Subject: Soldering machine for plug and switch lines

We need a semi-automatic benchtop soldering machine for USB plugs, switch lugs and small boards. Today each joint is made by hand and no two get the same solder. The operator will hold the plug and wires with both hands, so starting a joint must not need a hand. We expect to take 400 machines a year.

Each machine makes one joint at a time, in under 5 s. We need 40 mm of free height over the joint, open to the front, to load parts. The solder is 1.0 mm wire. Its length must be settable in steps of 0.1 mm, and 15 mm must feed within a second. Spools weigh up to 1 kg and are up to 65 mm wide and 72 mm across, with a 19 mm bore. The wire must adjust 5 mm to either side. The tip has to be cleaned after every joint, with the dross caught and emptied without tools. Smoke should be drawn away from the operator.

We standardise on the Quick 205 station: 150 W, 130 mm wide, 150 mm deep and 115 mm high. Its iron has a 20 mm grip and runs at 380 °C. The machine must house the station with its front panel in reach.

A bench place is 460 mm wide and 420 mm deep, with a shelf 600 mm up. One person must be able to lift the machine, so keep it under 20 kg. We have 220 V on ordinary IEC C13 cords, with 200 W allowed per place, and shop air at 0.6 MPa on a G1/4 male fitting.

If someone presses stop, or the power or air fails, the iron and the solder must come off the work and stay off.

**Design reasoning**

**One joint, two short movements**

Everything happens at one point, so I need no gantry. The iron has to come down about 50 mm, which gives the 40 mm of loading height with some spare. The solder has to reach the joint and get out of the way again.

For the iron I weigh a motor-driven screw against an air cylinder. When its power fails, a screw stops where it is, with a 380 °C tip on the work. A cylinder on a spring-return valve rises by itself, and the air is already at the bench. I take a double-rod compact cylinder, 25 bore and 50 stroke. At 0.4 MPa it gives 0.4 × π/4 × (25² − 10²) = 165 N. The moving head weighs about 6 N, so this is far more than the motion needs. I come back to that below.

The solder could come from a needle fixed at joint height. That needle would stand 14 mm behind the joint, where parts are set down. So the feeder gets its own compact air slide, 16 bore and 15 stroke, which lifts it 13.5 mm between joints. Carrying the feeder on the iron's slide instead would put up to 2 kg on the fast axis.

The jig is 50 high and I allow a joint 2 high on it. The tip waits at 100 above the base, so its stroke is 100 − 52 − 0.2 = 47.8 mm. The last 0.2 is air under the blade. A groove in the blade, 0.8 high, holds the 1 mm wire down on the joint.

**The overhang from rod to tip**

The tip sits 52 to the left of the cylinder's rod and 68 ahead of it. If the stop is set too deep, the whole 165 N arrives at the tip and twists the guide by 165 × 0.068 = 11.2 N m one way and 8.6 N m the other. A short 12 mm rail block is rated at about 14 N m in each of these directions, and the two together overload it. The long MGN12H block takes about 36 N m, so the sum is 0.55 of its rating. With the regulator turned up to 0.6 MPa (247 N) it is 0.82. A floating joint couples rod to carriage, so that the cylinder doesn't fight the rail.

The column is 12 × 40 aluminium, 264 high. The same thrust bends it by 165 × 76 = 12.5 N m across its thin side and 11.2 N m across the wide one, about 17 MPa in all. It also leans enough to let the tip rise about 0.4 mm. I accept that, because in normal work the tip presses only on melting solder.

A brass sleeve on the upper rod sets the depth. It lands on the cylinder through a urethane washer and is locked by a thin nut. Its M8 thread moves 1.25 mm a turn, or 0.2 mm for each flat of its hexagon.

**Feeding solder**

A NEMA 17 stepper hangs under a 6 mm table and turns a knurled 12 mm steel wheel directly. One pulse at sixteen microsteps is π × 12 / 3200 = 0.012 mm. A small bearing on a bent lever presses the wire: 12 N of spring × 28.5 / 15.5 = 22 N. The motor could push 0.3 / 0.006 = 50 N, but I expect the wire to slip at about 12 N, which protects the needle. One PTFE liner runs from the brass guide to the needle, so the wire's end has no joint to catch on.

The slide lifts with 0.4 × 201 mm² = 80 N against about 20 N of feeder and full spool. It is clamped to the front plate through two slots. The nozzle's window and the column leave the wire 10 to the left and 7 to the right, or 8.6 to the left with the slide down.

The spool turns between a sprung acetal bush and a hand nut. The bush yields 21 mm, for spools 45 to 65 wide. A narrower one would lose the spring's drag, so two loose acetal rings come in the box, 19 in the bore, 26 across, and 20 and 40 wide. One of them goes between spool and nut: the 20 for spools from 25 to 45 wide, the 40 for those from 5 to 25. The 45 wide spool in the model needs neither.

**Getting the dross off**

A sponge or brush needs another movement and wears out. A puff of air uses what is there. A 4 mm copper pipe passes in front of the raised tip with its end pressed shut, and a 1.8 hole in its rear wall blows along the blade, 6 degrees upward. Behind the tip a 32 mm stainless elbow, cut open at the front, leads the dross through the front plate into a vented cup. A thumb screw holds the cup.

**Housing, air and current**

A 10 mm steel base would weigh 9.7 kg and bring the machine to about 23 kg. In 6061 it weighs 3.3 kg. The cabinet and valve box are 1.5 mm steel, laser-cut, bent, welded and powder-coated; 400 a year don't carry moulds of that size. The station stands in an open bay 137 × 114. A galvanised shelf above it carries the 24 V supply, the stepper driver and the terminals. The slope holds the screen and the start and stop buttons.

Plates and blocks are milled 6061, because they need flat faces, dowels and threads but no tooling. Small round pieces are turned: brass for the pivot bush and the sleeves, stainless for the nozzle and needle near the flux.

Air passes a check valve and a relieving regulator, then a 6 mm hose to three valves, then 4 mm tubes. At rest the valves feed both cylinders' lower ports. The stop button cuts the 24 V to valves and driver. The iron's lead arches over from the handle and takes up the stroke. A pedal starts the cycle and a reed switch reports the head up.

**Building and servicing it**

The column, rail, carriage and arm go together first. The cylinder's screws are tightened last, after a full stroke by hand, because the screw play (about 0.5 mm) uses up what the floating joint allows. The solder head and front plate follow, then the cabinet, the valve box, the station and the iron. The spool goes on from the left with the lift up, through a 78 mm notch in the valve box's leg. The wire height is set first, then the sleeve.

**Against the email**

- Starting without a hand: met, by the pedal.
- Free height: met from the front up to the joint, about 47 mm under the tip and the blow pipe. The elbow's rim starts 1.6 mm behind the joint, only 24 mm above it, and the raised needle, from 14 mm behind, hangs about 11 mm above it. Whether any of your parts stand higher there is still to be asked; if so, the elbow must be cut back and the needle must wait further back.
- Under 5 s: feed 0.6, lift 0.2, iron down and up 0.6, melting about 1.5, puff 0.5, so about 3.4 s without the guard's time. To be tested.
- Solder steps: met at 0.012 mm. Nothing measures slip, so the delivered length is to be tested. 15 mm takes 0.56 s at 27 mm/s: met.
- Spools: met for widths from 5 to 65 mm, with one of the loose rings beside those under 45. A 1 kg spool hangs 129 mm behind the lift plate, and its load on the slide's guide is to be tested. One 72 across clears the base by 52 − 13.5 − 36 = 2.5 mm with the lift down: met.
- Side adjustment of 5 mm: met with the slide up or down.
- Tip cleaning: to be tested. Emptying without tools: met.
- Smoke: a 50 mm fan behind the jig draws it back but doesn't filter it. To be tested.
- Station: housed, 130 wide in the 137 bay and 115 high under a shelf 138 up, with its panel open to the front. A clamp bored 20 holds the iron's grip. Met.
- Space: about 413 wide, 374 deep to the gauge and 525 high to the lamp, with the pedal on the floor. At the front right of a place of 460 × 420 that leaves about 110 mm behind the inlet for the cord's plug and 90 beside the check valve for the air hose. Met.
- Mass: about 17 kg by estimate, or 17.5 with a 1 kg spool. Met as drawn; the guard and return springs must stay within the 2.5 kg left.
- Power: 150 W station, 13 W for valves, fan, lamp and screen, and about 10 W for the motor make 173 W, or about 180 W with the supply's losses. Met.
- Air and mains connections: G1/4 female and C14 inlet. Met.
- Stop and power failure: met for coming off, both slides rise. To keep them up when the button is released or the power returns, the controller must wait for a new start; that software isn't shown and must be written and tried before release. Air failure: the check valve traps some air; whether that raises both slides, and how long it holds them, is to be tested. It leaks away in the end, so staying off isn't met: each slide needs a return spring that beats its weight and seal friction without air, to be sized once that friction is measured.

The main weakness is the rigid head. Only the sleeve keeps the thrust off the work, so work that lies too high, or a finger, takes 165 N from a hot tip, or 247 N with the regulator turned right up. There is no guard, and that needs a risk assessment before use. It needs a guard that the pedal shuts around the held plug and wires, too gently to hurt a hand, and that keeps fingers out from under the tip and the needle. Neither slide may come down until it is shut, and both must rise if it opens; its time comes out of the 1.6 s that the cycle has to spare. The iron also grows by an estimated 0.45 mm as it heats, so the sleeve must be set with a cold tip 0.65 mm over the joint.

The model below still lacks the guard, the return springs and the two loose spool rings. I won't release the machine without them.

design.py (build123d, millimetres) builds the pieces and their assembly, and ends with product, the parts list, where each made piece names the folder of its shop programs. Its other words: bodies: what moves as one, the first standing still; joins: how the copies of a body hold; joints: a tree, each at 0 in the pose drawn; holds_by: the pair that keeps a setting, or hand, or load; stops: copies that meet at the end of a range; couples: gears, screws, belts and cables; springs: their two ends; cables: drawn only; order: each copy with the way it comes from, and how far; show: about six seconds of the product at work; comes_out: pulls right out; yearly: how many are made in a year; spec: the ratings, loads, sizes and flows of such a product; drives: what moves each axis; tools: tool points with their payload. Part 1 of 4:

FILE: design.py
"""Semi-automatic benchtop soldering machine.

An air cylinder lowers a clamped iron onto a jig. Behind the front plate a second slide carries the solder feeder, whose needle lays the wire
on the joint. A copper pipe blows the dross off the tip into a steel elbow. X runs right from the middle of the base, Y rearward from its
front edge; heights are measured from the deck, the top of the base.
"""
import math
from typing import NamedTuple

from build123d import *


RIGHT, LEFT, REAR, FRONT, UP, DOWN = (1, 0, 0), (-1, 0, 0), (0, 1, 0), (0, -1, 0), (0, 0, 1), (0, 0, -1)
ORIGIN = (0, 0, 0)

# ---------------------------------------------------------------- holes and threads (ISO 261 coarse, ISO 273 medium)
PITCH = {3: 0.5, 4: 0.7, 5: 0.8, 6: 1.0, 8: 1.25}
TAP_DRILL = {3: 2.5, 4: 3.3, 5: 4.2, 6: 5.0, 8: 6.8}
CLEARANCE = {3: 3.4, 4: 4.5, 5: 5.5, 6: 6.6}
COUNTERBORE = {3: 6.5, 4: 8, 5: 9.5, 6: 11}
CLINCH_HOLE = {3: 4.2, 4: 5.4}
DRILL_POINT, LEAD_IN = 140, 0.4


class Bore(NamedTuple):
    """A hole from its mouth along a way. A blind one ends in the drill's point unless it is flat."""
    at: tuple
    along: tuple
    d: float
    depth: float
    through: bool = True
    tap: int = 0
    tap_depth: float = 0
    seat_d: float = 0
    seat_depth: float = 0
    ream: bool = False
    flat: bool = False
    sink_d: float = 0
    sink_angle: float = 90


def plain(d, spots, along, depth, **more):
    return [Bore(spot, along, d, depth, **more) for spot in spots]


def clear(m, spots, along, depth, sunk=0):
    return plain(CLEARANCE[m], spots, along, depth, seat_d=COUNTERBORE[m] if sunk else 0, seat_depth=sunk)


def tapped(m, spots, along, depth, through=False):
    return plain(TAP_DRILL[m], spots, along, depth if through else depth + math.ceil(3 * PITCH[m]), through=through, tap=m, tap_depth=depth)


def grid(first, second):
    """The four corners of a centred rectangle."""
    return [(a * first / 2, b * second / 2) for a in (-1, 1) for b in (-1, 1)]


# ---------------------------------------------------------------- base and jig
BASE_W, BASE_D, BASE_T, BASE_CLIP, BASE_CORNER, BASE_EDGE = 400, 310, 10, 15, 6, 1.5
FOOT_D, FOOT_H, FOOT_WEB = 20, 6, 2.5  # rubber feet
FEET = [(x, BASE_D / 2 + y) for x, y in grid(356, 270)]
DECK = FOOT_H + BASE_T
DOWEL_D, DOWEL_L, DOWEL_TIGHT, DOWEL_SLIP = 4, 12, 3.97, 4.03  # dowels of column, front plate, arm and feeder table
WORK_X, WORK_Y = -80, 74  # the iron's axis

JIG_X, JIG_Y, JIG_W, JIG_D, JIG_H = -85, 44, 41, 38, 50
JIG_POST, JIG_FOOT, JIG_BEVEL = 15, 10, (13, 8)
JIG_SLOT_X, JIG_SLOT_L, JIG_SLOT_YS, JIG_SCREW_X = 27, 20, (8, 30), 25
JOINT_H, TIP_GAP = 2, 0.2  # both slides are set for a joint so high on the jig, and the blade stops so far over it
TIP_Z, WIRE_Z, WIRE_D = 100, 66, 1  # the tip's end and the solder wire, with both slides up
IRON_STROKE = TIP_Z - TIP_GAP - JOINT_H - JIG_H
LIFT_DROP = WIRE_Z - WIRE_D / 2 - JOINT_H - JIG_H

# ---------------------------------------------------------------- iron slide
ROD_X, ROD_Y = -28, 142
COLUMN_X, COLUMN_T, COLUMN_W, COLUMN_H = -4, 12, 40, 264
COLUMN_SCREW_YS, COLUMN_DOWEL_YS, COLUMN_TOP_YS = (-7, 7), (-15.5, 15.5), (-10, 10)
RAIL_X, RAIL_Z, RAIL_L, RAIL_W, RAIL_H = COLUMN_X - COLUMN_T / 2, 120, 120, 12, 8  # MGN12 rail: M3 at 25 pitch
RAIL_HOLE_ZS = range(10, RAIL_L, 25)
BLOCK_Z, BLOCK_L, BLOCK_W, BLOCK_H, BLOCK_HOLES = 192, 45, 27, 13, grid(20, 20)  # MGN12H block
CYLINDER_W, CYLINDER_L, CYLINDER_BORE, ROD_D, CYLINDER_HOLES = 40, 69, 25, 10, grid(28, 28)  # SDAJ 25 x 50
CYLINDER_STROKE, PISTON_L, CYLINDER_PORT_ZS = 50, 7, (7, 59)
ROD_BELOW, ROD_PLAIN, ROD_TOP = 6, 121, 192  # from the cylinder's underside
TOP_PLATE_L, TOP_PLATE_T = 50, 10
CYLINDER_Z = COLUMN_H + TOP_PLATE_T
BUMPER_T, SLEEVE_D, SLEEVE_L, SLEEVE_FLATS, SLEEVE_HEX_L, SLEEVE_THREAD = 4, 20, 59, 17, 8, 14
SLEEVE_Z = CYLINDER_L + IRON_STROKE + BUMPER_T
STUD_L, STUD_IN_ROD = 40, 9
COUPLING_OUTLINE = [(5, -7), (5, 10), (14, 10), (15, 10.5), (15, 22), (14, 22.5)]  # floating joint, from the carriage's top
COUPLING_TOP = 29  # its stud floats 0.5 to each side, so the rod doesn't guide the block; it is drawn as one solid
CARRIAGE_T, CARRIAGE_W, CARRIAGE_H = 10, 30, 45
CARRIAGE_X = RAIL_X - BLOCK_H
CLAMP_Z, CLAMP_W, CLAMP_H, CLAMP_BORE, CLAMP_GAP, CLAMP_SCREW_XS = 195, 40, 12, 20, 1, (-13.5, 13.5)
CAP_D, HOLDER_D, HOLDER_TAIL_H, HOLDER_LIP_H, HOLDER_LIP_D = 15, 28, 8, 6, 14
HOLDER_REACH = CARRIAGE_X - CARRIAGE_T - WORK_X
HOLDER_SCREW = (32, 22)
ARM_W, ARM_T, ARM_SCREW_YS, ARM_DOWEL_YS = 24, 10, (-4.5, 4.5), (-11, 11)
ARM_Z = CLAMP_Z - ARM_T / 2 - BLOCK_Z  # its middle, from the carriage's
ARM_FRONT = WORK_Y + HOLDER_LIP_D - ROD_Y

RAIL_BORES = plain(3.5, [(-RAIL_H, 0, z) for z in RAIL_HOLE_ZS], RIGHT, RAIL_H, seat_d=6, seat_depth=4.5)
BLOCK_BORES = tapped(3, [(0, y, z) for y, z in BLOCK_HOLES], RIGHT, 3.5)
COLUMN_RAIL_BORES = tapped(3, [(-COLUMN_T / 2, 0, RAIL_Z + z) for z in RAIL_HOLE_ZS], RIGHT, 8)
COLUMN_END_BORES = (tapped(6, [(0, y, 0) for y in COLUMN_SCREW_YS], UP, 15) + tapped(5, [(0, y, COLUMN_H) for y in COLUMN_TOP_YS], DOWN, 13)
                    + plain(DOWEL_SLIP, [(0, y, 0) for y in COLUMN_DOWEL_YS], UP, 9, through=False, ream=True))
TOP_PLATE_SCREWS = clear(5, [(COLUMN_X - ROD_X, y, TOP_PLATE_T) for y in COLUMN_TOP_YS], DOWN, TOP_PLATE_T, sunk=5.5)
TOP_PLATE_BORES = (TOP_PLATE_SCREWS + plain(14, [(0, 0, TOP_PLATE_T)], DOWN, TOP_PLATE_T)
                   + tapped(4, [(x, y, TOP_PLATE_T) for x, y in CYLINDER_HOLES], DOWN, TOP_PLATE_T, through=True))
CYLINDER_SCREWS = clear(4, [(x, y, CYLINDER_L) for x, y in CYLINDER_HOLES], DOWN, CYLINDER_L, sunk=7)
CYLINDER_PORTS = plain(5, [(-CYLINDER_W / 2, 0, z) for z in CYLINDER_PORT_ZS], RIGHT, 5, tap=5, tap_depth=5)
ROD_BORES = tapped(5, [(0, 0, -ROD_BELOW)], UP, 10)
COUPLING_BORES = tapped(5, [(0, 0, COUPLING_TOP)], DOWN, 8)
SLEEVE_OUTLINE = [(SLEEVE_D - 1, 0), (SLEEVE_D, 0.5), (SLEEVE_D, SLEEVE_L - 1), (SLEEVE_FLATS - 0.5, SLEEVE_L)]
SLEEVE_BORES = (plain(ROD_D + 0.5, [ORIGIN], UP, SLEEVE_L - SLEEVE_THREAD, through=False)
                + tapped(8, [(0, 0, SLEEVE_L)], DOWN, SLEEVE_THREAD + 3))
CARRIAGE_SCREWS = clear(3, [(-CARRIAGE_T, y, z) for y, z in BLOCK_HOLES], RIGHT, CARRIAGE_T, sunk=5)
CARRIAGE_DOWELS = plain(DOWEL_TIGHT, [(-CARRIAGE_T, y, ARM_Z) for y in ARM_DOWEL_YS], RIGHT, 7, through=False, ream=True)
CARRIAGE_BORES = CARRIAGE_SCREWS + CARRIAGE_DOWELS + tapped(4, [(-CARRIAGE_T, y, ARM_Z) for y in ARM_SCREW_YS], RIGHT, CARRIAGE_T, through=True)
CARRIAGE_TOP_BORES = tapped(5, [(ROD_X - CARRIAGE_X, 0, CARRIAGE_H / 2)], DOWN, 10)
ARM_SCREWS = clear(4, [(-ARM_W, y, -ARM_T / 2) for y in ARM_SCREW_YS], RIGHT, ARM_W, sunk=7)
ARM_DOWELS = plain(DOWEL_SLIP, [(0, y, -ARM_T / 2) for y in ARM_DOWEL_YS], LEFT, 9, through=False, ream=True)
ARM_TOP_BORES = tapped(4, [(HOLDER_SCREW[0] - HOLDER_REACH, WORK_Y + HOLDER_SCREW[1] - ROD_Y, 0)], DOWN, ARM_T, through=True)
HOLDER_SCREWS = clear(4, [(*HOLDER_SCREW, HOLDER_TAIL_H)], DOWN, HOLDER_TAIL_H)
HOLDER_FRONT_BORES = tapped(4, [(x, CLAMP_GAP / 2, CLAMP_H / 2) for x in CLAMP_SCREW_XS], REAR, 11)
CAP_SCREWS = clear(4, [(x, -CAP_D, CLAMP_H / 2) for x in CLAMP_SCREW_XS], REAR, CAP_D - CLAMP_GAP / 2, sunk=4)

# ---------------------------------------------------------------- iron: outlines are (diameter, height above the tip's end)
TIP_OUTLINE = [(7.4, 0), (8, 0.3), (8, 10), (9, 17), (9, 19), (9.8, 19), (9.8, 22), (5.9, 22), (5.9, 41.5), (4.9, 42)]
TIP_BLADE_T, TIP_BLADE_L, TIP_GROOVE_R, TIP_GROOVE_H = 3.5, 9, 1.3, WIRE_D - TIP_GAP  # the groove's roof holds the wire down on the joint
SENSOR_D, SENSOR_Z, SENSOR_L = 2, 26, 17  # the heater's thermocouple bears on the floor of a hole in the shank
BARREL_OUTLINE = [(10.4, 18), (11.4, 18.5), (11.4, 62), (14, 62), (19.5, 66), (19.5, 70.5), (18.5, 71)]
HEATER_D = 8.2
HEATER_OUTLINE = [(HEATER_D, 23), (HEATER_D, 45)]
STEM_OUTLINE = [(9.4, 22), (9.4, 63), (10, 63), (10, 71.5), (11.4, 71.5), (11.4, 79), (8, 79), (8, 95)]  # inside
GRIP_OUTLINE = [(18, 79), (20, 80), (20, 107), (23, 107), (23, 111.5), (21.5, 113), (17.5, 114), (16.5, 146), (15.4, 147), (14.4, 199)]
HANDLE_OUTLINE = [(12, 79), (12, 199), (14.2, 199), (13.4, 213)]
BOOT_Z, BOOT_COLLAR, BOOT_RIBS, BOOT_PITCH, IRON_LEAD_D = 213, 4, 10, 3, 5

# ---------------------------------------------------------------- front plate, dross elbow and blow pipe
PLATE_Y, PLATE_T, PLATE_LEFT, PLATE_RIGHT, PLATE_H, PLATE_CORNER = 116, 10, -84, 18.5, 143, 3  # sideways from the iron's axis
PLATE_SCREW_XS, PLATE_DOWEL_XS = (-70, 4), (-52, -14)
WINDOW_W, WINDOW_BOTTOM, WINDOW_TOP = 27, 44, 96
SLOT_X, SLOT_L, SLOT_ZS, LIFT_X = -61, 38, (23, 44), -64
ELBOW_Z, ELBOW_D, ELBOW_WALL, ELBOW_R, ELBOW_TAIL = 118, 32, 1.5, 42, 22
ELBOW_PLAY = 1  # for the tube's tolerance and ovality; a screw presses it onto the floor of each seat
ELBOW_SEAT, ELBOW_SEAT_Z = ELBOW_D + ELBOW_PLAY, ELBOW_Z + ELBOW_PLAY / 2
ELBOW_MOUTH = [(-41, -45), (-28, 19)]  # the slanted cut that opens it, as (y, z)
CUP_Y, CUP_SEAT, CUP_D, CUP_WALL, CUP_L, CUP_FLOOR, CUP_SCREW_L = PLATE_T + 2, 10, 38, 1.5, 36, 3, 6  # dross cup
CUP_OUTLINE = [(CUP_D - 1, 0), (CUP_D, 0.5), (CUP_D, CUP_SEAT), (ELBOW_SEAT + 2 * CUP_WALL, CUP_SEAT + 1), (ELBOW_SEAT + 2 * CUP_WALL, CUP_L - 1), (ELBOW_SEAT + 1, CUP_L)]
CUP_INSIDE = [(ELBOW_SEAT + 1, 0), (ELBOW_SEAT, 0.5), (ELBOW_SEAT, CUP_L - CUP_FLOOR)]
CUP_VENT_D, CUP_VENT_ZS, CUP_VENT_WAYS = 7, (16, 25), [Vector(FRONT).rotate(Axis.Z, turn) for turn in (-40, 0, 40)]  # the air leaves upward; the dross flies on
CUP_BORES = (tapped(3, [(0, -CUP_D / 2, CUP_SEAT / 2)], REAR, 4, through=True)
             + [Bore(tuple(way * (ELBOW_SEAT / 2 + CUP_WALL) + (0, 0, z)), tuple(-way), CUP_VENT_D, 2 * CUP_WALL) for way in CUP_VENT_WAYS for z in CUP_VENT_ZS])
PIPE_X, PIPE_Z, PIPE_D, PIPE_WALL, PIPE_R, PIPE_FLAT = -25, 121, 4, 0.8, 6, 3
PIPE_BORE = PIPE_D - 2 * PIPE_WALL
JET_D, JET_AHEAD, JET_H, JET_RISE = 1.8, 11, 2, 6  # a hole in the pipe's rear wall blows along the blade and through the elbow into the cup
JET = Vector(-PIPE_X, WORK_Y - JET_AHEAD - PLATE_Y, TIP_Z + JET_H - PIPE_Z)
JET_WAY = Vector(REAR).rotate(Axis.X, JET_RISE)
JET_BORES = plain(JET_D, [tuple(JET + JET_WAY * PIPE_D / 2)], tuple(-JET_WAY), 1.5, through=False)
PIPE_PATH = [(0, 24, 0), (0, -8, 0), (1, -38, -12), (13, JET.Y, JET.Z), (39.5, JET.Y, JET.Z), (36.5, -36, JET.Z)]  # soft copper, set down to the blade's end
PIPE_SLEEVE_D, PIPE_SLEEVE_L, PIPE_SLEEVE_FLAT, PIPE_SLEEVE_FLAT_W = 6.5, 8, 2.8, 5  # its flat takes the screw and clocks the pipe
PIPE_SLEEVE_OUTLINE = [(PIPE_SLEEVE_D - 0.6, 0), (PIPE_SLEEVE_D, 0.3), (PIPE_SLEEVE_D, PIPE_SLEEVE_L - 0.3), (PIPE_SLEEVE_D - 0.6, PIPE_SLEEVE_L)]
PIPE_SLEEVE_BORES = plain(PIPE_D + 0.1, [(0, 0, PIPE_SLEEVE_L)], DOWN, PIPE_SLEEVE_L)
PLATE_FACE_BORES = plain(PIPE_D + 0.5, [(PIPE_X, 0, PIPE_Z)], REAR, PLATE_T, seat_d=PIPE_SLEEVE_D + 0.1, seat_depth=(PLATE_T + PIPE_SLEEVE_L) / 2)
PLATE_EDGE_BORES = (tapped(5, [(x, PLATE_T / 2, 0) for x in PLATE_SCREW_XS], UP, 13)
                    + plain(DOWEL_SLIP, [(x, PLATE_T / 2, 0) for x in PLATE_DOWEL_XS], UP, 9, through=False, ream=True)
                    + tapped(4, [(0, PLATE_T / 2, PLATE_H)], DOWN, 10, through=True) + tapped(4, [(PIPE_X, PLATE_T / 2, PLATE_H)], DOWN, 20, through=True))

# ---------------------------------------------------------------- sheet metal
SHEET, HANGER_SHEET, BRACKET_SHEET, LIP, LIP_HOLE, FILM = 1.5, 2, 2.5, 18, 11, 0.2
BEND_R = SHEET  # every sheet is bent to a radius of its thickness
SET_BACK = SHEET + BEND_R

# ---------------------------------------------------------------- nozzle lift (compact slide)
LIFT_STROKE, LIFT_W, LIFT_LEFT, LIFT_RIGHT, LIFT_FACE, LIFT_BOTTOM, LIFT_TOP = 15, 26, -21, 25, 37, 3, 58
LIFT_BORE, LIFT_ROD_X, LIFT_PISTON_Z, LIFT_PORT_ZS, LIFT_PORT_TURNS = 16, 11, 38, (7, 33), (50, 0)
YOKE_Z, YOKE_T = LIFT_TOP + LIFT_STROKE + 0.5, 7
STOP_SCREW, STOP_SCREW_L, STOP_PAD = (LIFT_ROD_X + 8, LIFT_W / 2 - 6), 25, 1.5  # sets the drop, beside the piston's rod
SKID_TOE, SKID_SCREW_XS = 72, (-12, 16)  # the skid reaches past the feeder's centre of gravity and keeps it level while the slot screws are loose
OFFSET_RANGE = (-10, 7)
LIFT_PLATE_Y, LIFT_PLATE_T, LIFT_PLATE_W, LIFT_PLATE_H, LIFT_PLATE_ZS = 141, 18, 22, 30, (-24, -13)
TABLE_SCREW_SPOTS, TABLE_DOWEL_SPOTS = [(5, -6.5), (13, 6.5)], [(13, -6.5), (5, 6.5)]  # on the lift plate's top
WIRE_FRONT, WIRE_REAR, WIRE_BORE = 86, 207, 1.4
WHEEL_D, IDLER_D, IDLER_W = 12, 10, 4
FEED_X, FEED_Y, TABLE_Z, TABLE_T = WORK_X - (WHEEL_D + WIRE_D) / 2, 174, 55, 6  # the feed wheel's axis on the table's top
LIFT_PLATE_X = WORK_X + LIFT_X + LIFT_FACE
LIFT_BORES = tapped(4, [(0, 0, z) for z in SLOT_ZS], REAR, 7)
LIFT_SKID_BORES = tapped(3, [(x, LIFT_W / 2, LIFT_BOTTOM) for x in SKID_SCREW_XS], UP, 6)
SKID_SCREWS = plain(CLEARANCE[3], [(x, LIFT_W / 2, 0) for x in SKID_SCREW_XS], UP, LIFT_BOTTOM, sink_d=7.1)
YOKE_BORES = tapped(5, [(*STOP_SCREW, YOKE_Z + YOKE_T)], DOWN, YOKE_T, through=True)
LIFT_PORTS = plain(5, [(LIFT_LEFT, LIFT_W / 2, z) for z in LIFT_PORT_ZS], RIGHT, 5, tap=5, tap_depth=5)
LIFT_TABLE_BORES = tapped(4, [(LIFT_FACE, LIFT_PLATE_Y - PLATE_Y - PLATE_T, TABLE_Z - TABLE_T + z) for z in LIFT_PLATE_ZS], LEFT, 7, through=True)
LIFT_PLATE_SCREWS = clear(4, [(LIFT_PLATE_T, 0, z) for z in LIFT_PLATE_ZS], LEFT, LIFT_PLATE_T, sunk=8)
LIFT_PLATE_DOWELS = plain(DOWEL_TIGHT, [(x, y, 0) for x, y in TABLE_DOWEL_SPOTS], DOWN, 7, through=False, ream=True)
LIFT_PLATE_TOP_BORES = tapped(3, [(x, y, 0) for x, y in TABLE_SCREW_SPOTS], DOWN, 9) + LIFT_PLATE_DOWELS

# ---------------------------------------------------------------- feeder: sizes from the feed wheel's axis on the table's top
MOTOR_W, MOTOR_L, MOTOR_PILOT, MOTOR_HOLES, SHAFT_D, SHAFT_L = 42, 34, 22, grid(31, 31), 5, 24  # NEMA 17
TABLE_OUTLINE = [(LIFT_PLATE_X - FEED_X, -44), (69.5, -44), (69.5, -8), (40.5, -8), (40.5, 26), (LIFT_PLATE_X - FEED_X, 26)]
TABLE_FILLET, DROP_SCREW, DROP_SCREW_L = 6, (34.5, -32.5), 45
DROP_LIMIT = TABLE_Z - TABLE_T - MOTOR_L - 0.5  # the drop screw stays clear at work; it keeps the motor off the deck if the stop screw is backed right out
FRAME_LEFT, FRAME_RIGHT, FRAME_HALF, FRAME_H, FRAME_SIGHT = -20.5, 40.5, 26, 23, (32.5, 18)
WIRE_X, WIRE_H = WORK_X - FEED_X, WIRE_Z - TABLE_Z
PIVOT, PIVOT_D, LEVER_Z, LEVER_OPEN = MOTOR_HOLES[3], 6, 4.5, 4  # pinch lever
IDLER = (WIRE_X + (WIRE_D + IDLER_D) / 2 - PIVOT[0], -PIVOT[1])  # from the pivot
LEVER_TAB_X, LEVER_TAB_W, LEVER_TAB_H = 5, 10, 30  # the tab stands above the frame, for a finger
PINCH_Y, PINCH_H, PINCH_SCREW_L, KNOB_D, KNOB_L = -13, 12, 14, 7.5, 9
PINCH_SPRING = dict(wire=0.8, outer=6, active_coils=6, free_length=13.5, fitted_length=11)  # 12 N
SPRING_CUP_OUTLINE = [(6.4, -4), (7, -3.7), (7, 0), (4, 0), (4, 8.5), (2.5, 8.5), (2.5, 13.2), (1.9, 13.5)]
SPRING_CUP_BORES = plain(3.1, [(0, 0, -4)], UP, 2.5, through=False, flat=True)
WHEEL_Z, WHEEL_L, WHEEL_SCREW_Z, WHEEL_KNURL = 1, 13, 3.5, (7, 13)
WHEEL_OUTLINE = [(WHEEL_D - 0.8, 0), (WHEEL_D, 0.4), (WHEEL_D, WHEEL_L - 0.4), (WHEEL_D - 0.8, WHEEL_L)]
WHEEL_BORES = plain(SHAFT_D, [ORIGIN], UP, WHEEL_L, ream=True)
WHEEL_SIDE_BORES = tapped(3, [(-WHEEL_D / 2, 0, WHEEL_SCREW_Z)], RIGHT, 4.5, through=True)
PIVOT_L, PIVOT_WASHER = LEVER_Z + 0.2, (9, 3.2, 0.8)
PIVOT_BUSH_OUTLINE = [(10, 0), (10, LEVER_Z - SHEET), (PIVOT_D - 0.06, LEVER_Z - SHEET), (PIVOT_D - 0.06, LEVER_Z), (PIVOT_D - 0.36, PIVOT_L)]
PIVOT_BUSH_BORES = plain(3.2, [(0, 0, PIVOT_L)], DOWN, PIVOT_L)
SPACER_L = WIRE_H - IDLER_W / 2 - LEVER_Z - SHEET
SPACER_OUTLINE, SPACER_BORES = [(5, 0), (5, SPACER_L)], plain(3.1, [(0, 0, SPACER_L)], DOWN, SPACER_L)
FUNNEL = 60  # every bore that the wire's end meets begins with this cone, or is wider than the one before it
GUIDE_TAIL, GUIDE_COLLAR, GUIDE_NOSE, GUIDE_FLATS, GUIDE_SEAT = 8, 4, 19.5, 7, 12  # front guide with M6 tail
GUIDE_OUTLINE = [(4.6, -GUIDE_TAIL), (6, 0.7 - GUIDE_TAIL), (6, 0), (9, 0), (9, GUIDE_COLLAR), (6, GUIDE_COLLAR), (6, 14), (4.4, GUIDE_NOSE)]
GUIDE_THREAD = (-GUIDE_TAIL, -1.5)
LINER_D, LINER_BORE = 3, 1.6  # one length from the front guide to the needle
GUIDE_BORES = (plain(WIRE_BORE, [(0, 0, GUIDE_NOSE)], DOWN, GUIDE_NOSE - GUIDE_SEAT, sink_d=3.6, sink_angle=FUNNEL)
               + plain(LINER_D + 0.1, [(0, 0, -GUIDE_TAIL)], UP, GUIDE_TAIL + GUIDE_SEAT, through=False, flat=True))
INLET_GUIDE_HEAD, INLET_GUIDE_NOSE, INLET_GUIDE_THREAD = 4, 19.5, (1.5, 8)  # rear guide with M6 shank and a wide mouth
INLET_GUIDE_OUTLINE = [(12, -INLET_GUIDE_HEAD), (13, 0.5 - INLET_GUIDE_HEAD), (13, 0), (6, 0), (6, INLET_GUIDE_THREAD[1]), (4.5, INLET_GUIDE_THREAD[1] + 0.8),
                       (4.5, INLET_GUIDE_NOSE - 0.5), (3.5, INLET_GUIDE_NOSE)]
INLET_GUIDE_BORES = plain(2.2, [(0, 0, -INLET_GUIDE_HEAD)], UP, INLET_GUIDE_HEAD + INLET_GUIDE_NOSE, sink_d=8, sink_angle=FUNNEL)
NOZZLE_L, NOZZLE_FLATS, NOZZLE_FLATS_L = 50, 9, 8  # lengths
NOZZLE_OUTLINE = [(9.2, 0), (10, 0.4), (10, 11.5), (7, 13), (7, NOZZLE_L - 4), (6, NOZZLE_L)]
NOZZLE_BORES = (plain(TAP_DRILL[4], [(0, 0, NOZZLE_L)], DOWN, 18, through=False, tap=4, tap_depth=6.5) + tapped(6, [ORIGIN], UP, 8)
                + plain(TAP_DRILL[4], [ORIGIN], UP, NOZZLE_L - 17, through=False))
NOZZLE_RELIEFS = (plain(4.1, [(0, 0, NOZZLE_L)], DOWN, 1.3, through=False, flat=True)
                  + plain(6.2, [ORIGIN], UP, 0.5, through=False, flat=True))  # they take the run-outs of the needle's and the guide's threads
NEEDLE_TAIL, NEEDLE_L, NEEDLE_FLATS, NEEDLE_FLATS_Z = 5, 10, 5, 3.5  # it screws into the nozzle, M4
NEEDLE_OUTLINE = [(3.1, -NEEDLE_TAIL), (4, 0.45 - NEEDLE_TAIL), (4, 0), (6, 0), (6, 6.5), (2.4, NEEDLE_L)]
NEEDLE_THREAD = (-NEEDLE_TAIL, -1.1)
NEEDLE_BORES = plain(WIRE_BORE, [(0, 0, -NEEDLE_TAIL)], UP, NEEDLE_TAIL + NEEDLE_L, sink_d=2.4, sink_angle=FUNNEL)
LINER_L = GUIDE_SEAT + SHEET + NOZZLE_L - NEEDLE_TAIL
BRACKET_X, BRACKET_YS, BRACKET_FOOT, BRACKET_HOLE_X, BRACKET_HOLE_YS = 63.5, (-43, -9), 17, -11.5, (-38, -21)
SPINDLE_Y, SPINDLE_H, BRACKET_DISC, BRACKET_NOSE = 96, -3, 33, 26
# The spool turns between a sprung bush and a knurled nut that is screwed home by hand. The bush gives way to 1 kg spools, up to 65 wide and 72 across
SPOOL_D, SPOOL_L, SPOOL_BORE, SPOOL_CORE, SPOOL_CHEEK, COIL_D = 55, 45, 19, 23, 2, 50  # 500 g spool
WIRE_RETREAT = round(FEED_Y + SPINDLE_Y - math.sqrt((COIL_D / 2) ** 2 - (WIRE_H - WIRE_D / 2 - SPINDLE_H) ** 2) - WIRE_REAR, 1)  # back to the coil
DRAG_SPRING = dict(wire=0.9, outer=11.7, active_coils=12, free_length=45, fitted_length=38)  # 3 N, and 12 N behind the widest spool
JOURNAL_D, BUSH_FLANGE, BUSH_L, BUSH_POCKET, BUSH_TRAVEL = SPOOL_BORE - 0.3, 2, 26, 20, 21
SPOOL_BUSH_OUTLINE = [(24, -BUSH_FLANGE), (24, 0), (JOURNAL_D, 0), (JOURNAL_D, BUSH_L - 1), (JOURNAL_D - 2, BUSH_L)]
SPOOL_BUSH_BORES = plain(8.2, [(0, 0, BUSH_L)], DOWN, BUSH_L + BUSH_FLANGE) + plain(13, [(0, 0, -BUSH_FLANGE)], UP, BUSH_POCKET, through=False, flat=True)
SPOOL_NUT_D, SPOOL_NUT_L, SPOOL_NUT_SPIGOT = 26, 10, 10
SPOOL_NUT_OUTLINE = [(JOURNAL_D - 2, -SPOOL_NUT_SPIGOT), (JOURNAL_D, 1 - SPOOL_NUT_SPIGOT), (JOURNAL_D, 0), (SPOOL_NUT_D - 1, 0), (SPOOL_NUT_D, 0.5),
                     (SPOOL_NUT_D, SPOOL_NUT_L - 1), (SPOOL_NUT_D - 2, SPOOL_NUT_L)]
SPOOL_NUT_BORES = (tapped(6, [(0, 0, -SPOOL_NUT_SPIGOT)], UP, 14)
                   + plain(CLEARANCE[6], [(0, 0, -SPOOL_NUT_SPIGOT)], UP, 2, through=False, flat=True))
SPINDLE_COLLAR = 26
SPOOL_Z = SPINDLE_COLLAR + DRAG_SPRING["fitted_length"] - BUSH_POCKET + BUSH_FLANGE
SPINDLE_SHOULDER, SPINDLE_SEAT = SPINDLE_COLLAR + DRAG_SPRING["fitted_length"] - BUSH_TRAVEL, SPOOL_Z + SPOOL_L - SPOOL_NUT_SPIGOT
SPINDLE_THREAD = (SPINDLE_SEAT + 1.5, SPINDLE_SEAT + 12)
SPINDLE_OUTLINE = [(11.4, 0), (12, 0.3), (12, SPINDLE_COLLAR), (9.2, SPINDLE_COLLAR), (9.2, SPINDLE_SHOULDER), (8, SPINDLE_SHOULDER), (8, SPINDLE_SEAT),
                   (6, SPINDLE_SEAT), (6, SPINDLE_THREAD[1] - 0.7), (4.6, SPINDLE_THREAD[1])]  # M6 end
SPINDLE_BORES = tapped(4, [ORIGIN], UP, 10)

MOTOR_BORES = tapped(3, [(x, y, 0) for x, y in MOTOR_HOLES], DOWN, 5.5)
TABLE_SCREWS = clear(3, [(LIFT_PLATE_X + x - FEED_X, LIFT_PLATE_Y + y - FEED_Y, 0) for x, y in TABLE_SCREW_SPOTS], DOWN, TABLE_T, sunk=3.3)
TABLE_DOWELS = plain(DOWEL_SLIP, [(LIFT_PLATE_X + x - FEED_X, LIFT_PLATE_Y + y - FEED_Y, 0) for x, y in TABLE_DOWEL_SPOTS], DOWN, TABLE_T, ream=True)
TABLE_BORES = (TABLE_SCREWS + TABLE_DOWELS + clear(3, [(x, y, 0) for x, y in MOTOR_HOLES], DOWN, TABLE_T) + tapped(5, [(*DROP_SCREW, 0)], DOWN, TABLE_T, through=True)
               + tapped(3, [(BRACKET_X + BRACKET_HOLE_X, y, 0) for y in BRACKET_HOLE_YS], DOWN, TABLE_T, through=True))
FRAME_SCREWS = clear(3, [(x, y, SHEET) for x, y in MOTOR_HOLES], DOWN, SHEET)
FRAME_NUTS = plain(CLINCH_HOLE[3], [(FRAME_RIGHT, PINCH_Y, PINCH_H)], LEFT, SHEET)
LEVER_BORES = plain(PIVOT_D, [(0, 0, SHEET)], DOWN, SHEET, ream=True) + tapped(3, [(*IDLER, SHEET)], DOWN, SHEET, through=True)
BRACKET_SCREWS = clear(3, [(BRACKET_HOLE_X, y, BRACKET_SHEET) for y in BRACKET_HOLE_YS], DOWN, BRACKET_SHEET)
SPINDLE_SCREWS = clear(4, [(0, SPINDLE_Y, SPINDLE_H)], LEFT, BRACKET_SHEET)

# ---------------------------------------------------------------- fan (5010: holes on a 40 square)
FAN_X, FAN_W, FAN_T, FAN_PITCH, FAN_THROAT, FAN_HUB, FAN_BLADES = -36, 50, 10, 40, 47.5, 25, 7
FAN_BLOCK = 9  # the bar behind its lower screws
FAN_SCREWS = clear(3, [(x, 0, FAN_W / 2 + z) for z, x in grid(FAN_PITCH, FAN_PITCH)], REAR, FAN_T, sunk=2)
FAN_BLOCK_SCREWS = clear(3, [(x, FAN_BLOCK / 2, FAN_BLOCK) for x in (-2, 12)], DOWN, FAN_BLOCK, sunk=3.3)
FAN_BLOCK_BORES = tapped(3, [(x * FAN_PITCH / 2, 0, (FAN_W - FAN_PITCH) / 2) for x in (-1, 1)], REAR, FAN_BLOCK, through=True)

# ---------------------------------------------------------------- cabinet: sizes from the middle of its lower front edge
CABINET_X, CABINET_Y, CABINET_W, CABINET_D, CABINET_H, KNEE_H, SLOPE = 105, 112, 190, 193, 267, 151, 50
BAY_W, BAY_H, BAY_SILL = 137, 114, 15
SCREEN_S, SCREEN_W, SCREEN_H = 95.5, 42, 52  # the window; S runs up the slope from the knee
SCREEN_LIT, SCREEN_PANEL, SCREEN_BOARD, SCREEN_HOLES = (36.7, 49), (42.7, 60.3), (43, 74.4), grid(36.5, 68)  # 2.4 inch module behind it
SCREEN_T, SCREEN_GLASS_T, SCREEN_SOCKET_S, SCREEN_SOCKET_H = 5, 0.8, -34, 4
BUTTON_S, BUTTON_XS, BUTTON_D = 27, (-56.5, 56.5), 16
CAUTION_S, CAUTION_W, CAUTION_H = 38.5, 80, 60
LAMP_X, LAMP_Y, LAMP_STUD, NECK_D, NECK_PITCH = -55, 150, 8, 8, 3.5
NECK_PATH = [(0, 0, 16), (-2, 0, 40), (-9, 0, 85), (-18, -2, 133), (-20, -10, 175), (-17, -30, 213), (-7, -68, 235), (1, -100, 225), (5, -116, 207), (7, -125, 195)]
LAMP_AIM, LENS_RIM = (10, -42, -33), [(19, 49), (19, 51), (17, 51)]
LAMP_OUTLINE = [(10, -3), (11, 1), (20, 6), (27, 14), (30.5, 23), (31, 30), (30.4, 33), (29.4, 33.5), (30, 34.5), (27, 45), (23, 54)]
STATION_Y, STATION_W, STATION_D, STATION_H, STATION_ARCH, STATION_FOOT = 12, 130, 150, 106, 9, 4
STATION_FEET = [(x, STATION_D / 2 + y) for x, y in grid(96, 100)]  # longer screws through its feet hold it to the base
STATION_BORES = tapped(4, [(x, y, 0) for x, y in STATION_FEET], UP, 12)
STATION_INLET_Z, CORD_PLUG_NOSE, CORD_PLUG_RISE = 50, (23, 15.5, 16), 34  # IEC 60320 C13 in C14
PANEL_W, PANEL_BOTTOM, PANEL_TOP, PANEL_Y = 111, 12, 96, 2
READOUT_Z, KEY_Z, KEY_XS, ROCKER, SOCKET, TRIMMER = 75.5, 46, (-16, 0, 16), (-39, 27), (39, 29), (37, 58)
CLIP_W, CLIP_T, CABINET_CLIP, LEG_CLIP = 20, 3.5, (-80, 88), (47, -62)
CABINET_SCREW_YS, COVER_SCREW_ZS, SHELF_SCREW_YS, BOX_SCREW_YS, BOX_SCREW_Z = (28, 158), (30, 245), (66, 158), (110, 179), 247
SHELF_Z, SHELF_FRONT, SHELF_REAR, SHELF_GAP, SHELF_PLAY = 140, 4, 192, (116, 146), 0.8
SHELF_W = CABINET_W - 2 * SHEET - SHELF_PLAY
DUCT_Y, DUCT_Z, CORD_D, CORD_HOLE, EARTH_STUD, COVER_STUD = 138, 238, 6, (-31, 182), (168, 200), (2, SHEET, 184)
GROMMETS = {"large": (18, 22), "medium": (8, 11), "small": (4, 6.5)}  # bore, hole
BOARD_S, BOARD_W, BOARD_H, BOARD_T, BOARD_HOLES, STANDOFF_L = 100, 110, 70, 1.6, grid(100, 60), 12
SOCKETS = {"pedal": (39, 28), "reed": (28, 28), "iron valve": (17, 28), "lift valve": (6, 28), "blow valve": (-5, 28), "fan": (-16, 28), "lamp": (-27, 28),
           "supply": (-46, 10), "stop": (-38, -28), "screen": (0, -28), "start": (38, -28), "driver": (44, -8)}  # on the board
SOCKET_SERIES = dict.fromkeys(SOCKETS, "XH") | dict.fromkeys(["pedal", "reed", "start"], "PH") | dict.fromkeys(["supply", "stop"], "VH")  # JST: loads, contacts, power
SOCKET_H = {"PH": 6, "XH": 7, "VH": 11}
SUPPLY, SUPPLY_SIZE, SUPPLY_HOLE_YS = (31, 118), (82, 99, 30), (-27.5, 27.5)  # LRS-50-24
DRIVER, DRIVER_SIZE, DRIVER_HOLE_YS = (-63, 125), (20, 86, 55), (-35, 35)
TERMINALS, TERMINAL_PITCH, TERMINAL_HOLE_XS = (-31, 132), 6, (-15, 15)  # on 35 mm rail, EN 60715
INLET, INLET_CUT, INLET_HOLE_XS = (-31, 222), (27.5, 47.5), (-20, 20)  # IEC 60320 C14 with switch and fuse
VENT_L, VENT_W, VENT_PITCH, VENT_FIELDS = 50, 3, 8, [(38, 215), (32, 70), (-32, 70)]

SHELF_SCREWS = clear(3, [(SUPPLY[0], SUPPLY[1] + y, -SHEET) for y in SUPPLY_HOLE_YS] + [(DRIVER[0], DRIVER[1] + y, -SHEET) for y in DRIVER_HOLE_YS], UP, SHEET)
SHELF_RAIL_NUTS = plain(CLINCH_HOLE[3], [(TERMINALS[0] + x, TERMINALS[1], 0) for x in TERMINAL_HOLE_XS], DOWN, SHEET)
SHELF_NUTS = [bore for side in (-1, 1) for bore in
              plain(CLINCH_HOLE[4], [(side * SHELF_W / 2, y, -LIP_HOLE) for y in SHELF_SCREW_YS], (-side, 0, 0), SHEET)]
SUPPLY_BORES = tapped(3, [(0, y, 0) for y in SUPPLY_HOLE_YS], UP, 6)
DRIVER_BORES = tapped(3, [(0, y, 0) for y in DRIVER_HOLE_YS], UP, 6)
TERMINAL_SCREWS = clear(3, [(x, 0, 1) for x in TERMINAL_HOLE_XS], DOWN, 1)
COVER_SCREWS = clear(4, [(side * (CABINET_W / 2 - LIP_HOLE), SHEET, z) for side in (-1, 1) for z in COVER_SCREW_ZS], FRONT, SHEET)
COVER_NUTS = plain(CLINCH_HOLE[3], [(INLET[0] + x, SHEET, INLET[1]) for x in INLET_HOLE_XS], FRONT, SHEET)
INLET_SCREWS = clear(3, [(x, 2.5, 0) for x in INLET_HOLE_XS], FRONT, 2.5)
LEFT_SIDE_BOX_NUTS = plain(CLINCH_HOLE[4], [(0, y, BOX_SCREW_Z) for y in BOX_SCREW_YS], RIGHT, SHEET)


def side_nuts(inward):
    """Clinch nuts in the foot and rear flanges of a cabinet side."""
    return (plain(CLINCH_HOLE[4], [(inward * LIP_HOLE, y, 0) for y in CABINET_SCREW_YS], UP, SHEET)
            + plain(CLINCH_HOLE[4], [(inward * LIP_HOLE, CABINET_D, z) for z in COVER_SCREW_ZS], FRONT, SHEET))


def side_screws(inward):
    return clear(4, [(0, y, SHELF_Z - LIP_HOLE) for y in SHELF_SCREW_YS], (inward, 0, 0), SHEET)


# ---------------------------------------------------------------- valve box: sizes from its lower left front corner
BOX_X, BOX_Y, BOX_Z, BOX_D = -197, 208, 166, 97
BOX_W, BOX_H = CABINET_X - CABINET_W / 2 - BOX_X, CABINET_H - BOX_Z - SHEET
LEG_RIB, LID_SCREW_YS, LID_HOLE = 8, (14, 83), (40, 77)
WARNING, WARNING_W, WARNING_H = (77, 53.5), 132, 81
LEG_SCREW_YS, FLOOR_HOLES, REED_HOLE = (17, 62), [(19, 34), (99, 48)], (190, 66)
LEG_NOTCH, LEG_NOTCH_D, LEG_NOTCH_CORNER = (FEED_Y + SPINDLE_Y - BOX_Y, TABLE_Z + SPINDLE_H - BOX_Z), 78, 4  # the spool goes straight onto its spindle through it
GLAND, GLAND_D = (16, 62), 12  # M12x1.5, EN 62444
MANIFOLD, MANIFOLD_SIZE, MANIFOLD_HOLE_YS, VALVE_YS = (143, 42), (40, 66, 22), (-24, 24), (-19, 0, 19)
VALVE_SIZE, VALVE_HOLES, VALVE_PORT_XS, VALVE_PORT_H, COIL_X, COIL_H = (54, 18, 27), [(-16, -5.5), (16, 5.5)], (-8, 8), 39, 36, 34
REGULATOR_X, REGULATOR_Y, REGULATOR_Z, REGULATOR_NECK = 82, 27, -66, 30
HANGER_TOP, HANGER_TOP_W, HANGER_W, HANGER_FOOT = 30, 66, 40, 48

TRAY_SCREWS = clear(4, [(MANIFOLD[0], MANIFOLD[1] + y, 0) for y in MANIFOLD_HOLE_YS], UP, SHEET)
LEG_NUTS = (plain(CLINCH_HOLE[4], [(LIP_HOLE, y, -BOX_Z) for y in LEG_SCREW_YS], UP, SHEET)
            + plain(CLINCH_HOLE[4], [(LIP_HOLE, y, BOX_H) for y in LID_SCREW_YS], DOWN, SHEET))
BOX_END_NUTS = plain(CLINCH_HOLE[4], [(-LIP_HOLE, y, BOX_H) for y in LID_SCREW_YS], DOWN, SHEET)
BOX_END_SCREWS = clear(4, [(-SHEET, CABINET_Y + y - BOX_Y, BOX_SCREW_Z - BOX_Z) for y in BOX_SCREW_YS], RIGHT, SHEET)
LID_SCREWS = clear(4, [(x, y, SHEET) for x in (LIP_HOLE, BOX_W - LIP_HOLE) for y in LID_SCREW_YS], DOWN, SHEET)
VALVE_SCREWS = clear(3, [(x, y, VALVE_SIZE[2]) for x, y in VALVE_HOLES], DOWN, VALVE_SIZE[2])
MANIFOLD_BORES = (tapped(4, [(0, y, 0) for y in MANIFOLD_HOLE_YS], UP, 7.5, through=True)
                  + tapped(3, [(x, y + row, MANIFOLD_SIZE[2]) for row in VALVE_YS for x, y in VALVE_HOLES], DOWN, 9, through=True))
G_EIGHTH, G_EIGHTH_PITCH = 9.73, 0.907  # G1/8, ISO 228
MANIFOLD_PORTS = plain(G_EIGHTH, [(x, MANIFOLD_SIZE[1] / 2, 11) for x in (0, -13.5, 13.5)], FRONT, 6)

# ---------------------------------------------------------------- the base's holes
COLUMN_SCREWS = clear(6, [(COLUMN_X, ROD_Y + y, -BASE_T) for y in COLUMN_SCREW_YS], UP, BASE_T, sunk=3)  # half sunk, for a long grip
PLATE_SCREWS = clear(5, [(WORK_X + x, PLATE_Y + PLATE_T / 2, -BASE_T) for x in PLATE_SCREW_XS], UP, BASE_T, sunk=5.5)
HOUSING_SCREWS = clear(4, [(CABINET_X + side * (CABINET_W / 2 - LIP_HOLE), CABINET_Y + y, -BASE_T) for side in (-1, 1) for y in CABINET_SCREW_YS]
                       + [(BOX_X + LIP_HOLE, BOX_Y + y, -BASE_T) for y in LEG_SCREW_YS], UP, BASE_T, sunk=4.5)
STATION_SCREWS = clear(4, [(CABINET_X + x, CABINET_Y + STATION_Y + y, -BASE_T) for x, y in STATION_FEET], UP, BASE_T, sunk=4.5)
DOWELS = [(COLUMN_X, ROD_Y + y) for y in COLUMN_DOWEL_YS] + [(WORK_X + x, PLATE_Y + PLATE_T / 2) for x in PLATE_DOWEL_XS]
BASE_BORES = (COLUMN_SCREWS + PLATE_SCREWS + HOUSING_SCREWS + STATION_SCREWS + plain(DOWEL_TIGHT, [(x, y, 0) for x, y in DOWELS], DOWN, 7, through=False, ream=True)
              + tapped(5, [(x, y, -BASE_T) for x, y in FEET], UP, BASE_T, through=True)
              + tapped(4, [(JIG_X + JIG_SCREW_X, JIG_Y + y, -BASE_T) for y in JIG_SLOT_YS], UP, BASE_T, through=True)
              + tapped(3, [(FAN_X + bore.at[0], PLATE_Y + FAN_T + bore.at[1], -BASE_T) for bore in FAN_BLOCK_SCREWS], UP, BASE_T, through=True))


# ================================================================ features that many pieces share
def block(xs, ys, zs, mode=Mode.ADD):
    """A box between two limits on each axis."""
    with Locations((min(xs), min(ys), min(zs))):
        Box(abs(xs[1] - xs[0]), abs(ys[1] - ys[0]), abs(zs[1] - zs[0]), align=Align.MIN, mode=mode)


def spin(outline, start=ORIGIN, along=UP, mode=Mode.ADD):
    """Revolves (diameter, distance) points about a line."""
    points = [(0, outline[0][1]), *((d / 2, z) for d, z in outline if d), (0, outline[-1][1])]
    frame = Plane(origin=start, z_dir=along)
    with BuildSketch(Plane(origin=start, x_dir=frame.x_dir, z_dir=-frame.y_dir)) as half:
        Polygon(*points, align=None)
    revolve(half.sketch, Axis(start, along), mode=mode)


def rod(d, length, start=ORIGIN, along=UP, mode=Mode.ADD):
    spin([(d, 0), (d, length)], start, along, mode)


def hexagon(flats, length, start=ORIGIN, along=UP, mode=Mode.ADD):
    with BuildSketch(Plane(origin=start, z_dir=along)) as section:
        RegularPolygon(flats / 2, 6, major_radius=False)
    extrude(section.sketch, length, mode=mode)


def two_flats(across, zs):
    """Two flats on a piece that is turned about z."""
    for side in (-1, 1):
        block((side * across / 2, side * 2 * across), (-2 * across, 2 * across), zs, Mode.SUBTRACT)


def drill(bores):
    """Cuts a list of holes, with their counterbores, threads and lead-ins."""
    for bore in bores:
        if bore.tap and bore.through:
            steps = [(bore.tap, 0), (bore.tap, bore.depth)]
        elif bore.tap or bore.seat_d:
            wide, deep = bore.tap or bore.seat_d, bore.tap_depth or bore.seat_depth
            steps = [(wide, 0), (wide, deep), (bore.d, deep), (bore.d, bore.depth)]
        elif bore.sink_d:
            steps = [(bore.sink_d, 0), (bore.d, (bore.sink_d - bore.d) / 2 / math.tan(math.radians(bore.sink_angle / 2))), (bore.d, bore.depth)]
        elif bore.ream:
            steps = [(bore.d + 2 * LEAD_IN, 0), (bore.d, LEAD_IN), (bore.d, bore.depth)]
        else:
            steps = [(bore.d, 0), (bore.d, bore.depth)]
        if not bore.through and not bore.flat:
            steps.append((0, bore.depth + bore.d / 2 / math.tan(math.radians(DRILL_POINT / 2))))
        spin(steps, bore.at, bore.along, Mode.SUBTRACT)


def flange(start, end, out, up, height, sheet=SHEET):
    """A square bend and its leg. It begins at an edge of the sheet's outer face, runs on along out, and turns to up."""
    run = Vector(end) - Vector(start)
    with BuildSketch(Plane(origin=start, x_dir=out, z_dir=Vector(out).cross(Vector(up)))) as section:
        with Locations((0, 2 * sheet)):
            Circle(2 * sheet)
            Circle(sheet, mode=Mode.SUBTRACT)
        Rectangle(2 * sheet, 2 * sheet, align=Align.MIN, mode=Mode.INTERSECT)
        with Locations((sheet, 2 * sheet)):
            Rectangle(sheet, height - 2 * sheet, align=Align.MIN)
    extrude(section.sketch, run.length, dir=run.normalized())


def rounded_way(corners, radius):
    """(point, heading) at both ends of a run of straights, and where each of its bends begins and ends."""
    points = [Vector(corner) for corner in corners]
    ways = [(b - a).normalized() for a, b in zip(points, points[1:])]
    stops = [(points[0], ways[0])]
    for corner, before, after in zip(points[1:], ways, ways[1:]):
        reach = radius * math.tan(math.radians(before.get_angle(after) / 2))
        stops += [(corner - before * reach, before), (corner + after * reach, after)]
    return stops + [(points[-1], ways[-1])]

# ================================================================ milled pieces
def make_base():
    with BuildPart() as base:
        with BuildSketch() as plan:
            Rectangle(BASE_W, BASE_D, align=(Align.CENTER, Align.MIN))
            chamfer(plan.vertices().group_by(Axis.Y)[0], BASE_CLIP)
            fillet(plan.vertices(), BASE_CORNER)
        extrude(amount=-BASE_T)
        fillet(base.edges().group_by(Axis.Z)[-1], BASE_EDGE)
        drill(BASE_BORES)
    return base.part


def make_jig():
    with BuildPart() as jig:
        block((0, JIG_W), (0, JIG_D), (0, JIG_FOOT))
        with BuildSketch(Plane.YZ):
            Polygon((0, 0), (JIG_D, 0), (JIG_D, JIG_H), (JIG_BEVEL[0], JIG_H), (0, JIG_H - JIG_BEVEL[1]), align=None)
        extrude(amount=JIG_POST)
        with BuildSketch():
            with Locations(*[(JIG_SLOT_X, y) for y in JIG_SLOT_YS]):
                SlotOverall(JIG_SLOT_L, CLEARANCE[4])
        extrude(amount=JIG_FOOT, mode=Mode.SUBTRACT)
    return jig.part


def make_column():
    with BuildPart() as column:
        with BuildSketch():
            Rectangle(COLUMN_T, COLUMN_W)
        extrude(amount=COLUMN_H)
        drill(COLUMN_RAIL_BORES + COLUMN_END_BORES)
    return column.part


def make_cylinder_plate():
    with BuildPart() as plate:
        with BuildSketch():
            with Locations(((TOP_PLATE_L - CYLINDER_W) / 2, 0)):
                Rectangle(TOP_PLATE_L, COLUMN_W)
        extrude(amount=TOP_PLATE_T)
        drill(TOP_PLATE_BORES)
    return plate.part


def make_carriage():
    with BuildPart() as carriage:
        with BuildSketch(Plane.YZ):
            Rectangle(CARRIAGE_W, CARRIAGE_H)
        extrude(amount=-CARRIAGE_T)
        drill(CARRIAGE_BORES + CARRIAGE_TOP_BORES)
    return carriage.part


def make_arm():
    with BuildPart() as arm:
        block((-ARM_W, 0), (ARM_FRONT, CARRIAGE_W / 2), (-ARM_T, 0))
        drill(ARM_SCREWS + ARM_DOWELS + ARM_TOP_BORES)
    return arm.part


def make_iron_holder():
    """The rear half of the clamp. Its tail lies on the arm, and the lip under it squares it to the arm's end."""
    with BuildPart() as holder:
        block((-CLAMP_W / 2, CLAMP_W / 2), (CLAMP_GAP / 2, HOLDER_D), (0, CLAMP_H))
        block((CLAMP_W / 2, HOLDER_REACH), (CLAMP_GAP / 2, HOLDER_D), (0, HOLDER_TAIL_H))
        block((CLAMP_W / 2, HOLDER_REACH), (CLAMP_GAP / 2, HOLDER_LIP_D), (-HOLDER_LIP_H, 0))
        rod(CLAMP_BORE, CLAMP_H, mode=Mode.SUBTRACT)
        drill(HOLDER_SCREWS + HOLDER_FRONT_BORES)
    return holder.part


def make_clamp_cap():
    with BuildPart() as cap:
        block((-CLAMP_W / 2, CLAMP_W / 2), (-CAP_D, -CLAMP_GAP / 2), (0, CLAMP_H))
        rod(CLAMP_BORE, CLAMP_H, mode=Mode.SUBTRACT)
        drill(CAP_SCREWS)
    return cap.part


def make_front_plate():
    with BuildPart() as plate:
        with BuildSketch(Plane.XZ) as face:
            with Locations((PLATE_LEFT, 0)):
                Rectangle(PLATE_RIGHT - PLATE_LEFT, PLATE_H, align=Align.MIN)
            fillet(face.vertices().group_by(Axis.Y)[-1], PLATE_CORNER)
            with Locations((0, ELBOW_SEAT_Z)):
                Circle(ELBOW_SEAT / 2, mode=Mode.SUBTRACT)
            with Locations((0, (WINDOW_BOTTOM + WINDOW_TOP) / 2)):
                SlotOverall(WINDOW_TOP - WINDOW_BOTTOM, WINDOW_W, rotation=90, mode=Mode.SUBTRACT)
            with Locations(*[(SLOT_X, z) for z in SLOT_ZS]):
                SlotOverall(SLOT_L, CLEARANCE[4], mode=Mode.SUBTRACT)
        extrude(amount=-PLATE_T)
        spin([(ELBOW_SEAT + 2 * LEAD_IN, 0), (ELBOW_SEAT - 2 * LEAD_IN, 2 * LEAD_IN)], (0, 0, ELBOW_SEAT_Z), REAR, Mode.SUBTRACT)
        drill(PLATE_FACE_BORES + PLATE_EDGE_BORES)
    return plate.part


def make_lift_plate():
    with BuildPart() as plate:
        block((0, LIFT_PLATE_T), (-LIFT_PLATE_W / 2, LIFT_PLATE_W / 2), (-LIFT_PLATE_H, 0))
        drill(LIFT_PLATE_SCREWS + LIFT_PLATE_TOP_BORES)
    return plate.part


def make_feeder_table():
    with BuildPart() as table:
        with BuildSketch() as plan:
            Polygon(*TABLE_OUTLINE, align=None)
            fillet(plan.vertices().sort_by_distance((*TABLE_OUTLINE[3], 0))[0], TABLE_FILLET)
        extrude(amount=-TABLE_T)
        seat = MOTOR_PILOT + 0.1
        spin([(seat + 2 * LEAD_IN, -TABLE_T), (seat, LEAD_IN - TABLE_T), (seat, 0)], mode=Mode.SUBTRACT)
        drill(TABLE_BORES)
    return table.part


def make_fan_block():
    with BuildPart() as bar:
        block((-FAN_W / 2, FAN_W / 2), (0, FAN_BLOCK), (0, FAN_BLOCK))
        drill(FAN_BLOCK_SCREWS + FAN_BLOCK_BORES)
    return bar.part


# ================================================================ turned pieces
def turned(outline, bores=()):
    with BuildPart() as piece:
        spin(outline)
        drill(bores)
    return piece.part


def tube(outer, inner, length):
    with BuildPart() as piece:
        with BuildSketch():
            Circle(outer / 2)
            Circle(inner / 2, mode=Mode.SUBTRACT)
        extrude(amount=length)
    return piece.part


def make_stop_sleeve():
    with BuildPart() as sleeve:
        spin(SLEEVE_OUTLINE)
        with BuildSketch(Plane.XY.offset(SLEEVE_L)):
            Circle(SLEEVE_D)
            RegularPolygon(SLEEVE_FLATS / 2, 6, major_radius=False, rotation=30, mode=Mode.SUBTRACT)
        extrude(amount=-SLEEVE_HEX_L, mode=Mode.SUBTRACT)
        drill(SLEEVE_BORES)
    return sleeve.part


def make_pipe_sleeve():
    with BuildPart() as sleeve:
        spin(PIPE_SLEEVE_OUTLINE)
        drill(PIPE_SLEEVE_BORES)
        with Locations((PIPE_SLEEVE_FLAT, 0, PIPE_SLEEVE_L / 2)):
            Box(PIPE_SLEEVE_D, PIPE_SLEEVE_D, PIPE_SLEEVE_FLAT_W, align=(Align.MIN, Align.CENTER, Align.CENTER), mode=Mode.SUBTRACT)
    return sleeve.part


def make_dross_cup():
    with BuildPart() as cup:
        spin(CUP_OUTLINE)
        spin(CUP_INSIDE, mode=Mode.SUBTRACT)
        drill(CUP_BORES)
    return cup.part


def make_feed_wheel():
    return turned(WHEEL_OUTLINE, WHEEL_BORES + WHEEL_SIDE_BORES)


def make_pivot_bush():
    return turned(PIVOT_BUSH_OUTLINE, PIVOT_BUSH_BORES)


def make_idler_spacer():
    return turned(SPACER_OUTLINE, SPACER_BORES)


def make_spring_cup():
    return turned(SPRING_CUP_OUTLINE, SPRING_CUP_BORES)


def make_wire_guide():
    with BuildPart() as guide:
        spin(GUIDE_OUTLINE)
        two_flats(GUIDE_FLATS, (0, GUIDE_COLLAR))
        drill(GUIDE_BORES)
    return guide.part


def make_inlet_guide():
    return turned(INLET_GUIDE_OUTLINE, INLET_GUIDE_BORES)


def make_nozzle():
    with BuildPart() as nozzle:
        spin(NOZZLE_OUTLINE)
        two_flats(NOZZLE_FLATS, (0, NOZZLE_FLATS_L))
        drill(NOZZLE_BORES + NOZZLE_RELIEFS)
    return nozzle.part


def make_needle():
    with BuildPart() as needle:
        spin(NEEDLE_OUTLINE)
        two_flats(NEEDLE_FLATS, (NEEDLE_FLATS_Z, NEEDLE_L))
        drill(NEEDLE_BORES)
    return needle.part


def make_spool_spindle():
    return turned(SPINDLE_OUTLINE, SPINDLE_BORES)


def make_spool_bush():
    return turned(SPOOL_BUSH_OUTLINE, SPOOL_BUSH_BORES)


def make_spool_nut():
    return turned(SPOOL_NUT_OUTLINE, SPOOL_NUT_BORES)


# ================================================================ tubes and springs
def coil_spring(sizes):
    return tube(sizes["outer"], sizes["outer"] - 2 * sizes["wire"], sizes["fitted_length"])


def make_pinch_spring():
    return coil_spring(PINCH_SPRING)


def make_drag_spring():
    return coil_spring(DRAG_SPRING)


def make_dross_elbow():
    """A quarter bend that leaves the front plate and turns down behind the tip, with its front cut away."""
    with BuildPart() as elbow:
        with BuildSketch(Plane.XZ) as ring:
            Circle(ELBOW_D / 2)
            Circle(ELBOW_D / 2 - ELBOW_WALL, mode=Mode.SUBTRACT)
        revolve(axis=Axis((0, 0, -ELBOW_R), RIGHT), revolution_arc=90)
        extrude(ring.sketch, ELBOW_TAIL, dir=REAR)
        low, high = ELBOW_MOUTH
        with BuildSketch(Plane.YZ):
            Polygon(low, high, (-2 * ELBOW_R, high[1]), (-2 * ELBOW_R, low[1]), align=None)
        extrude(amount=ELBOW_D, both=True, mode=Mode.SUBTRACT)
    return elbow.part
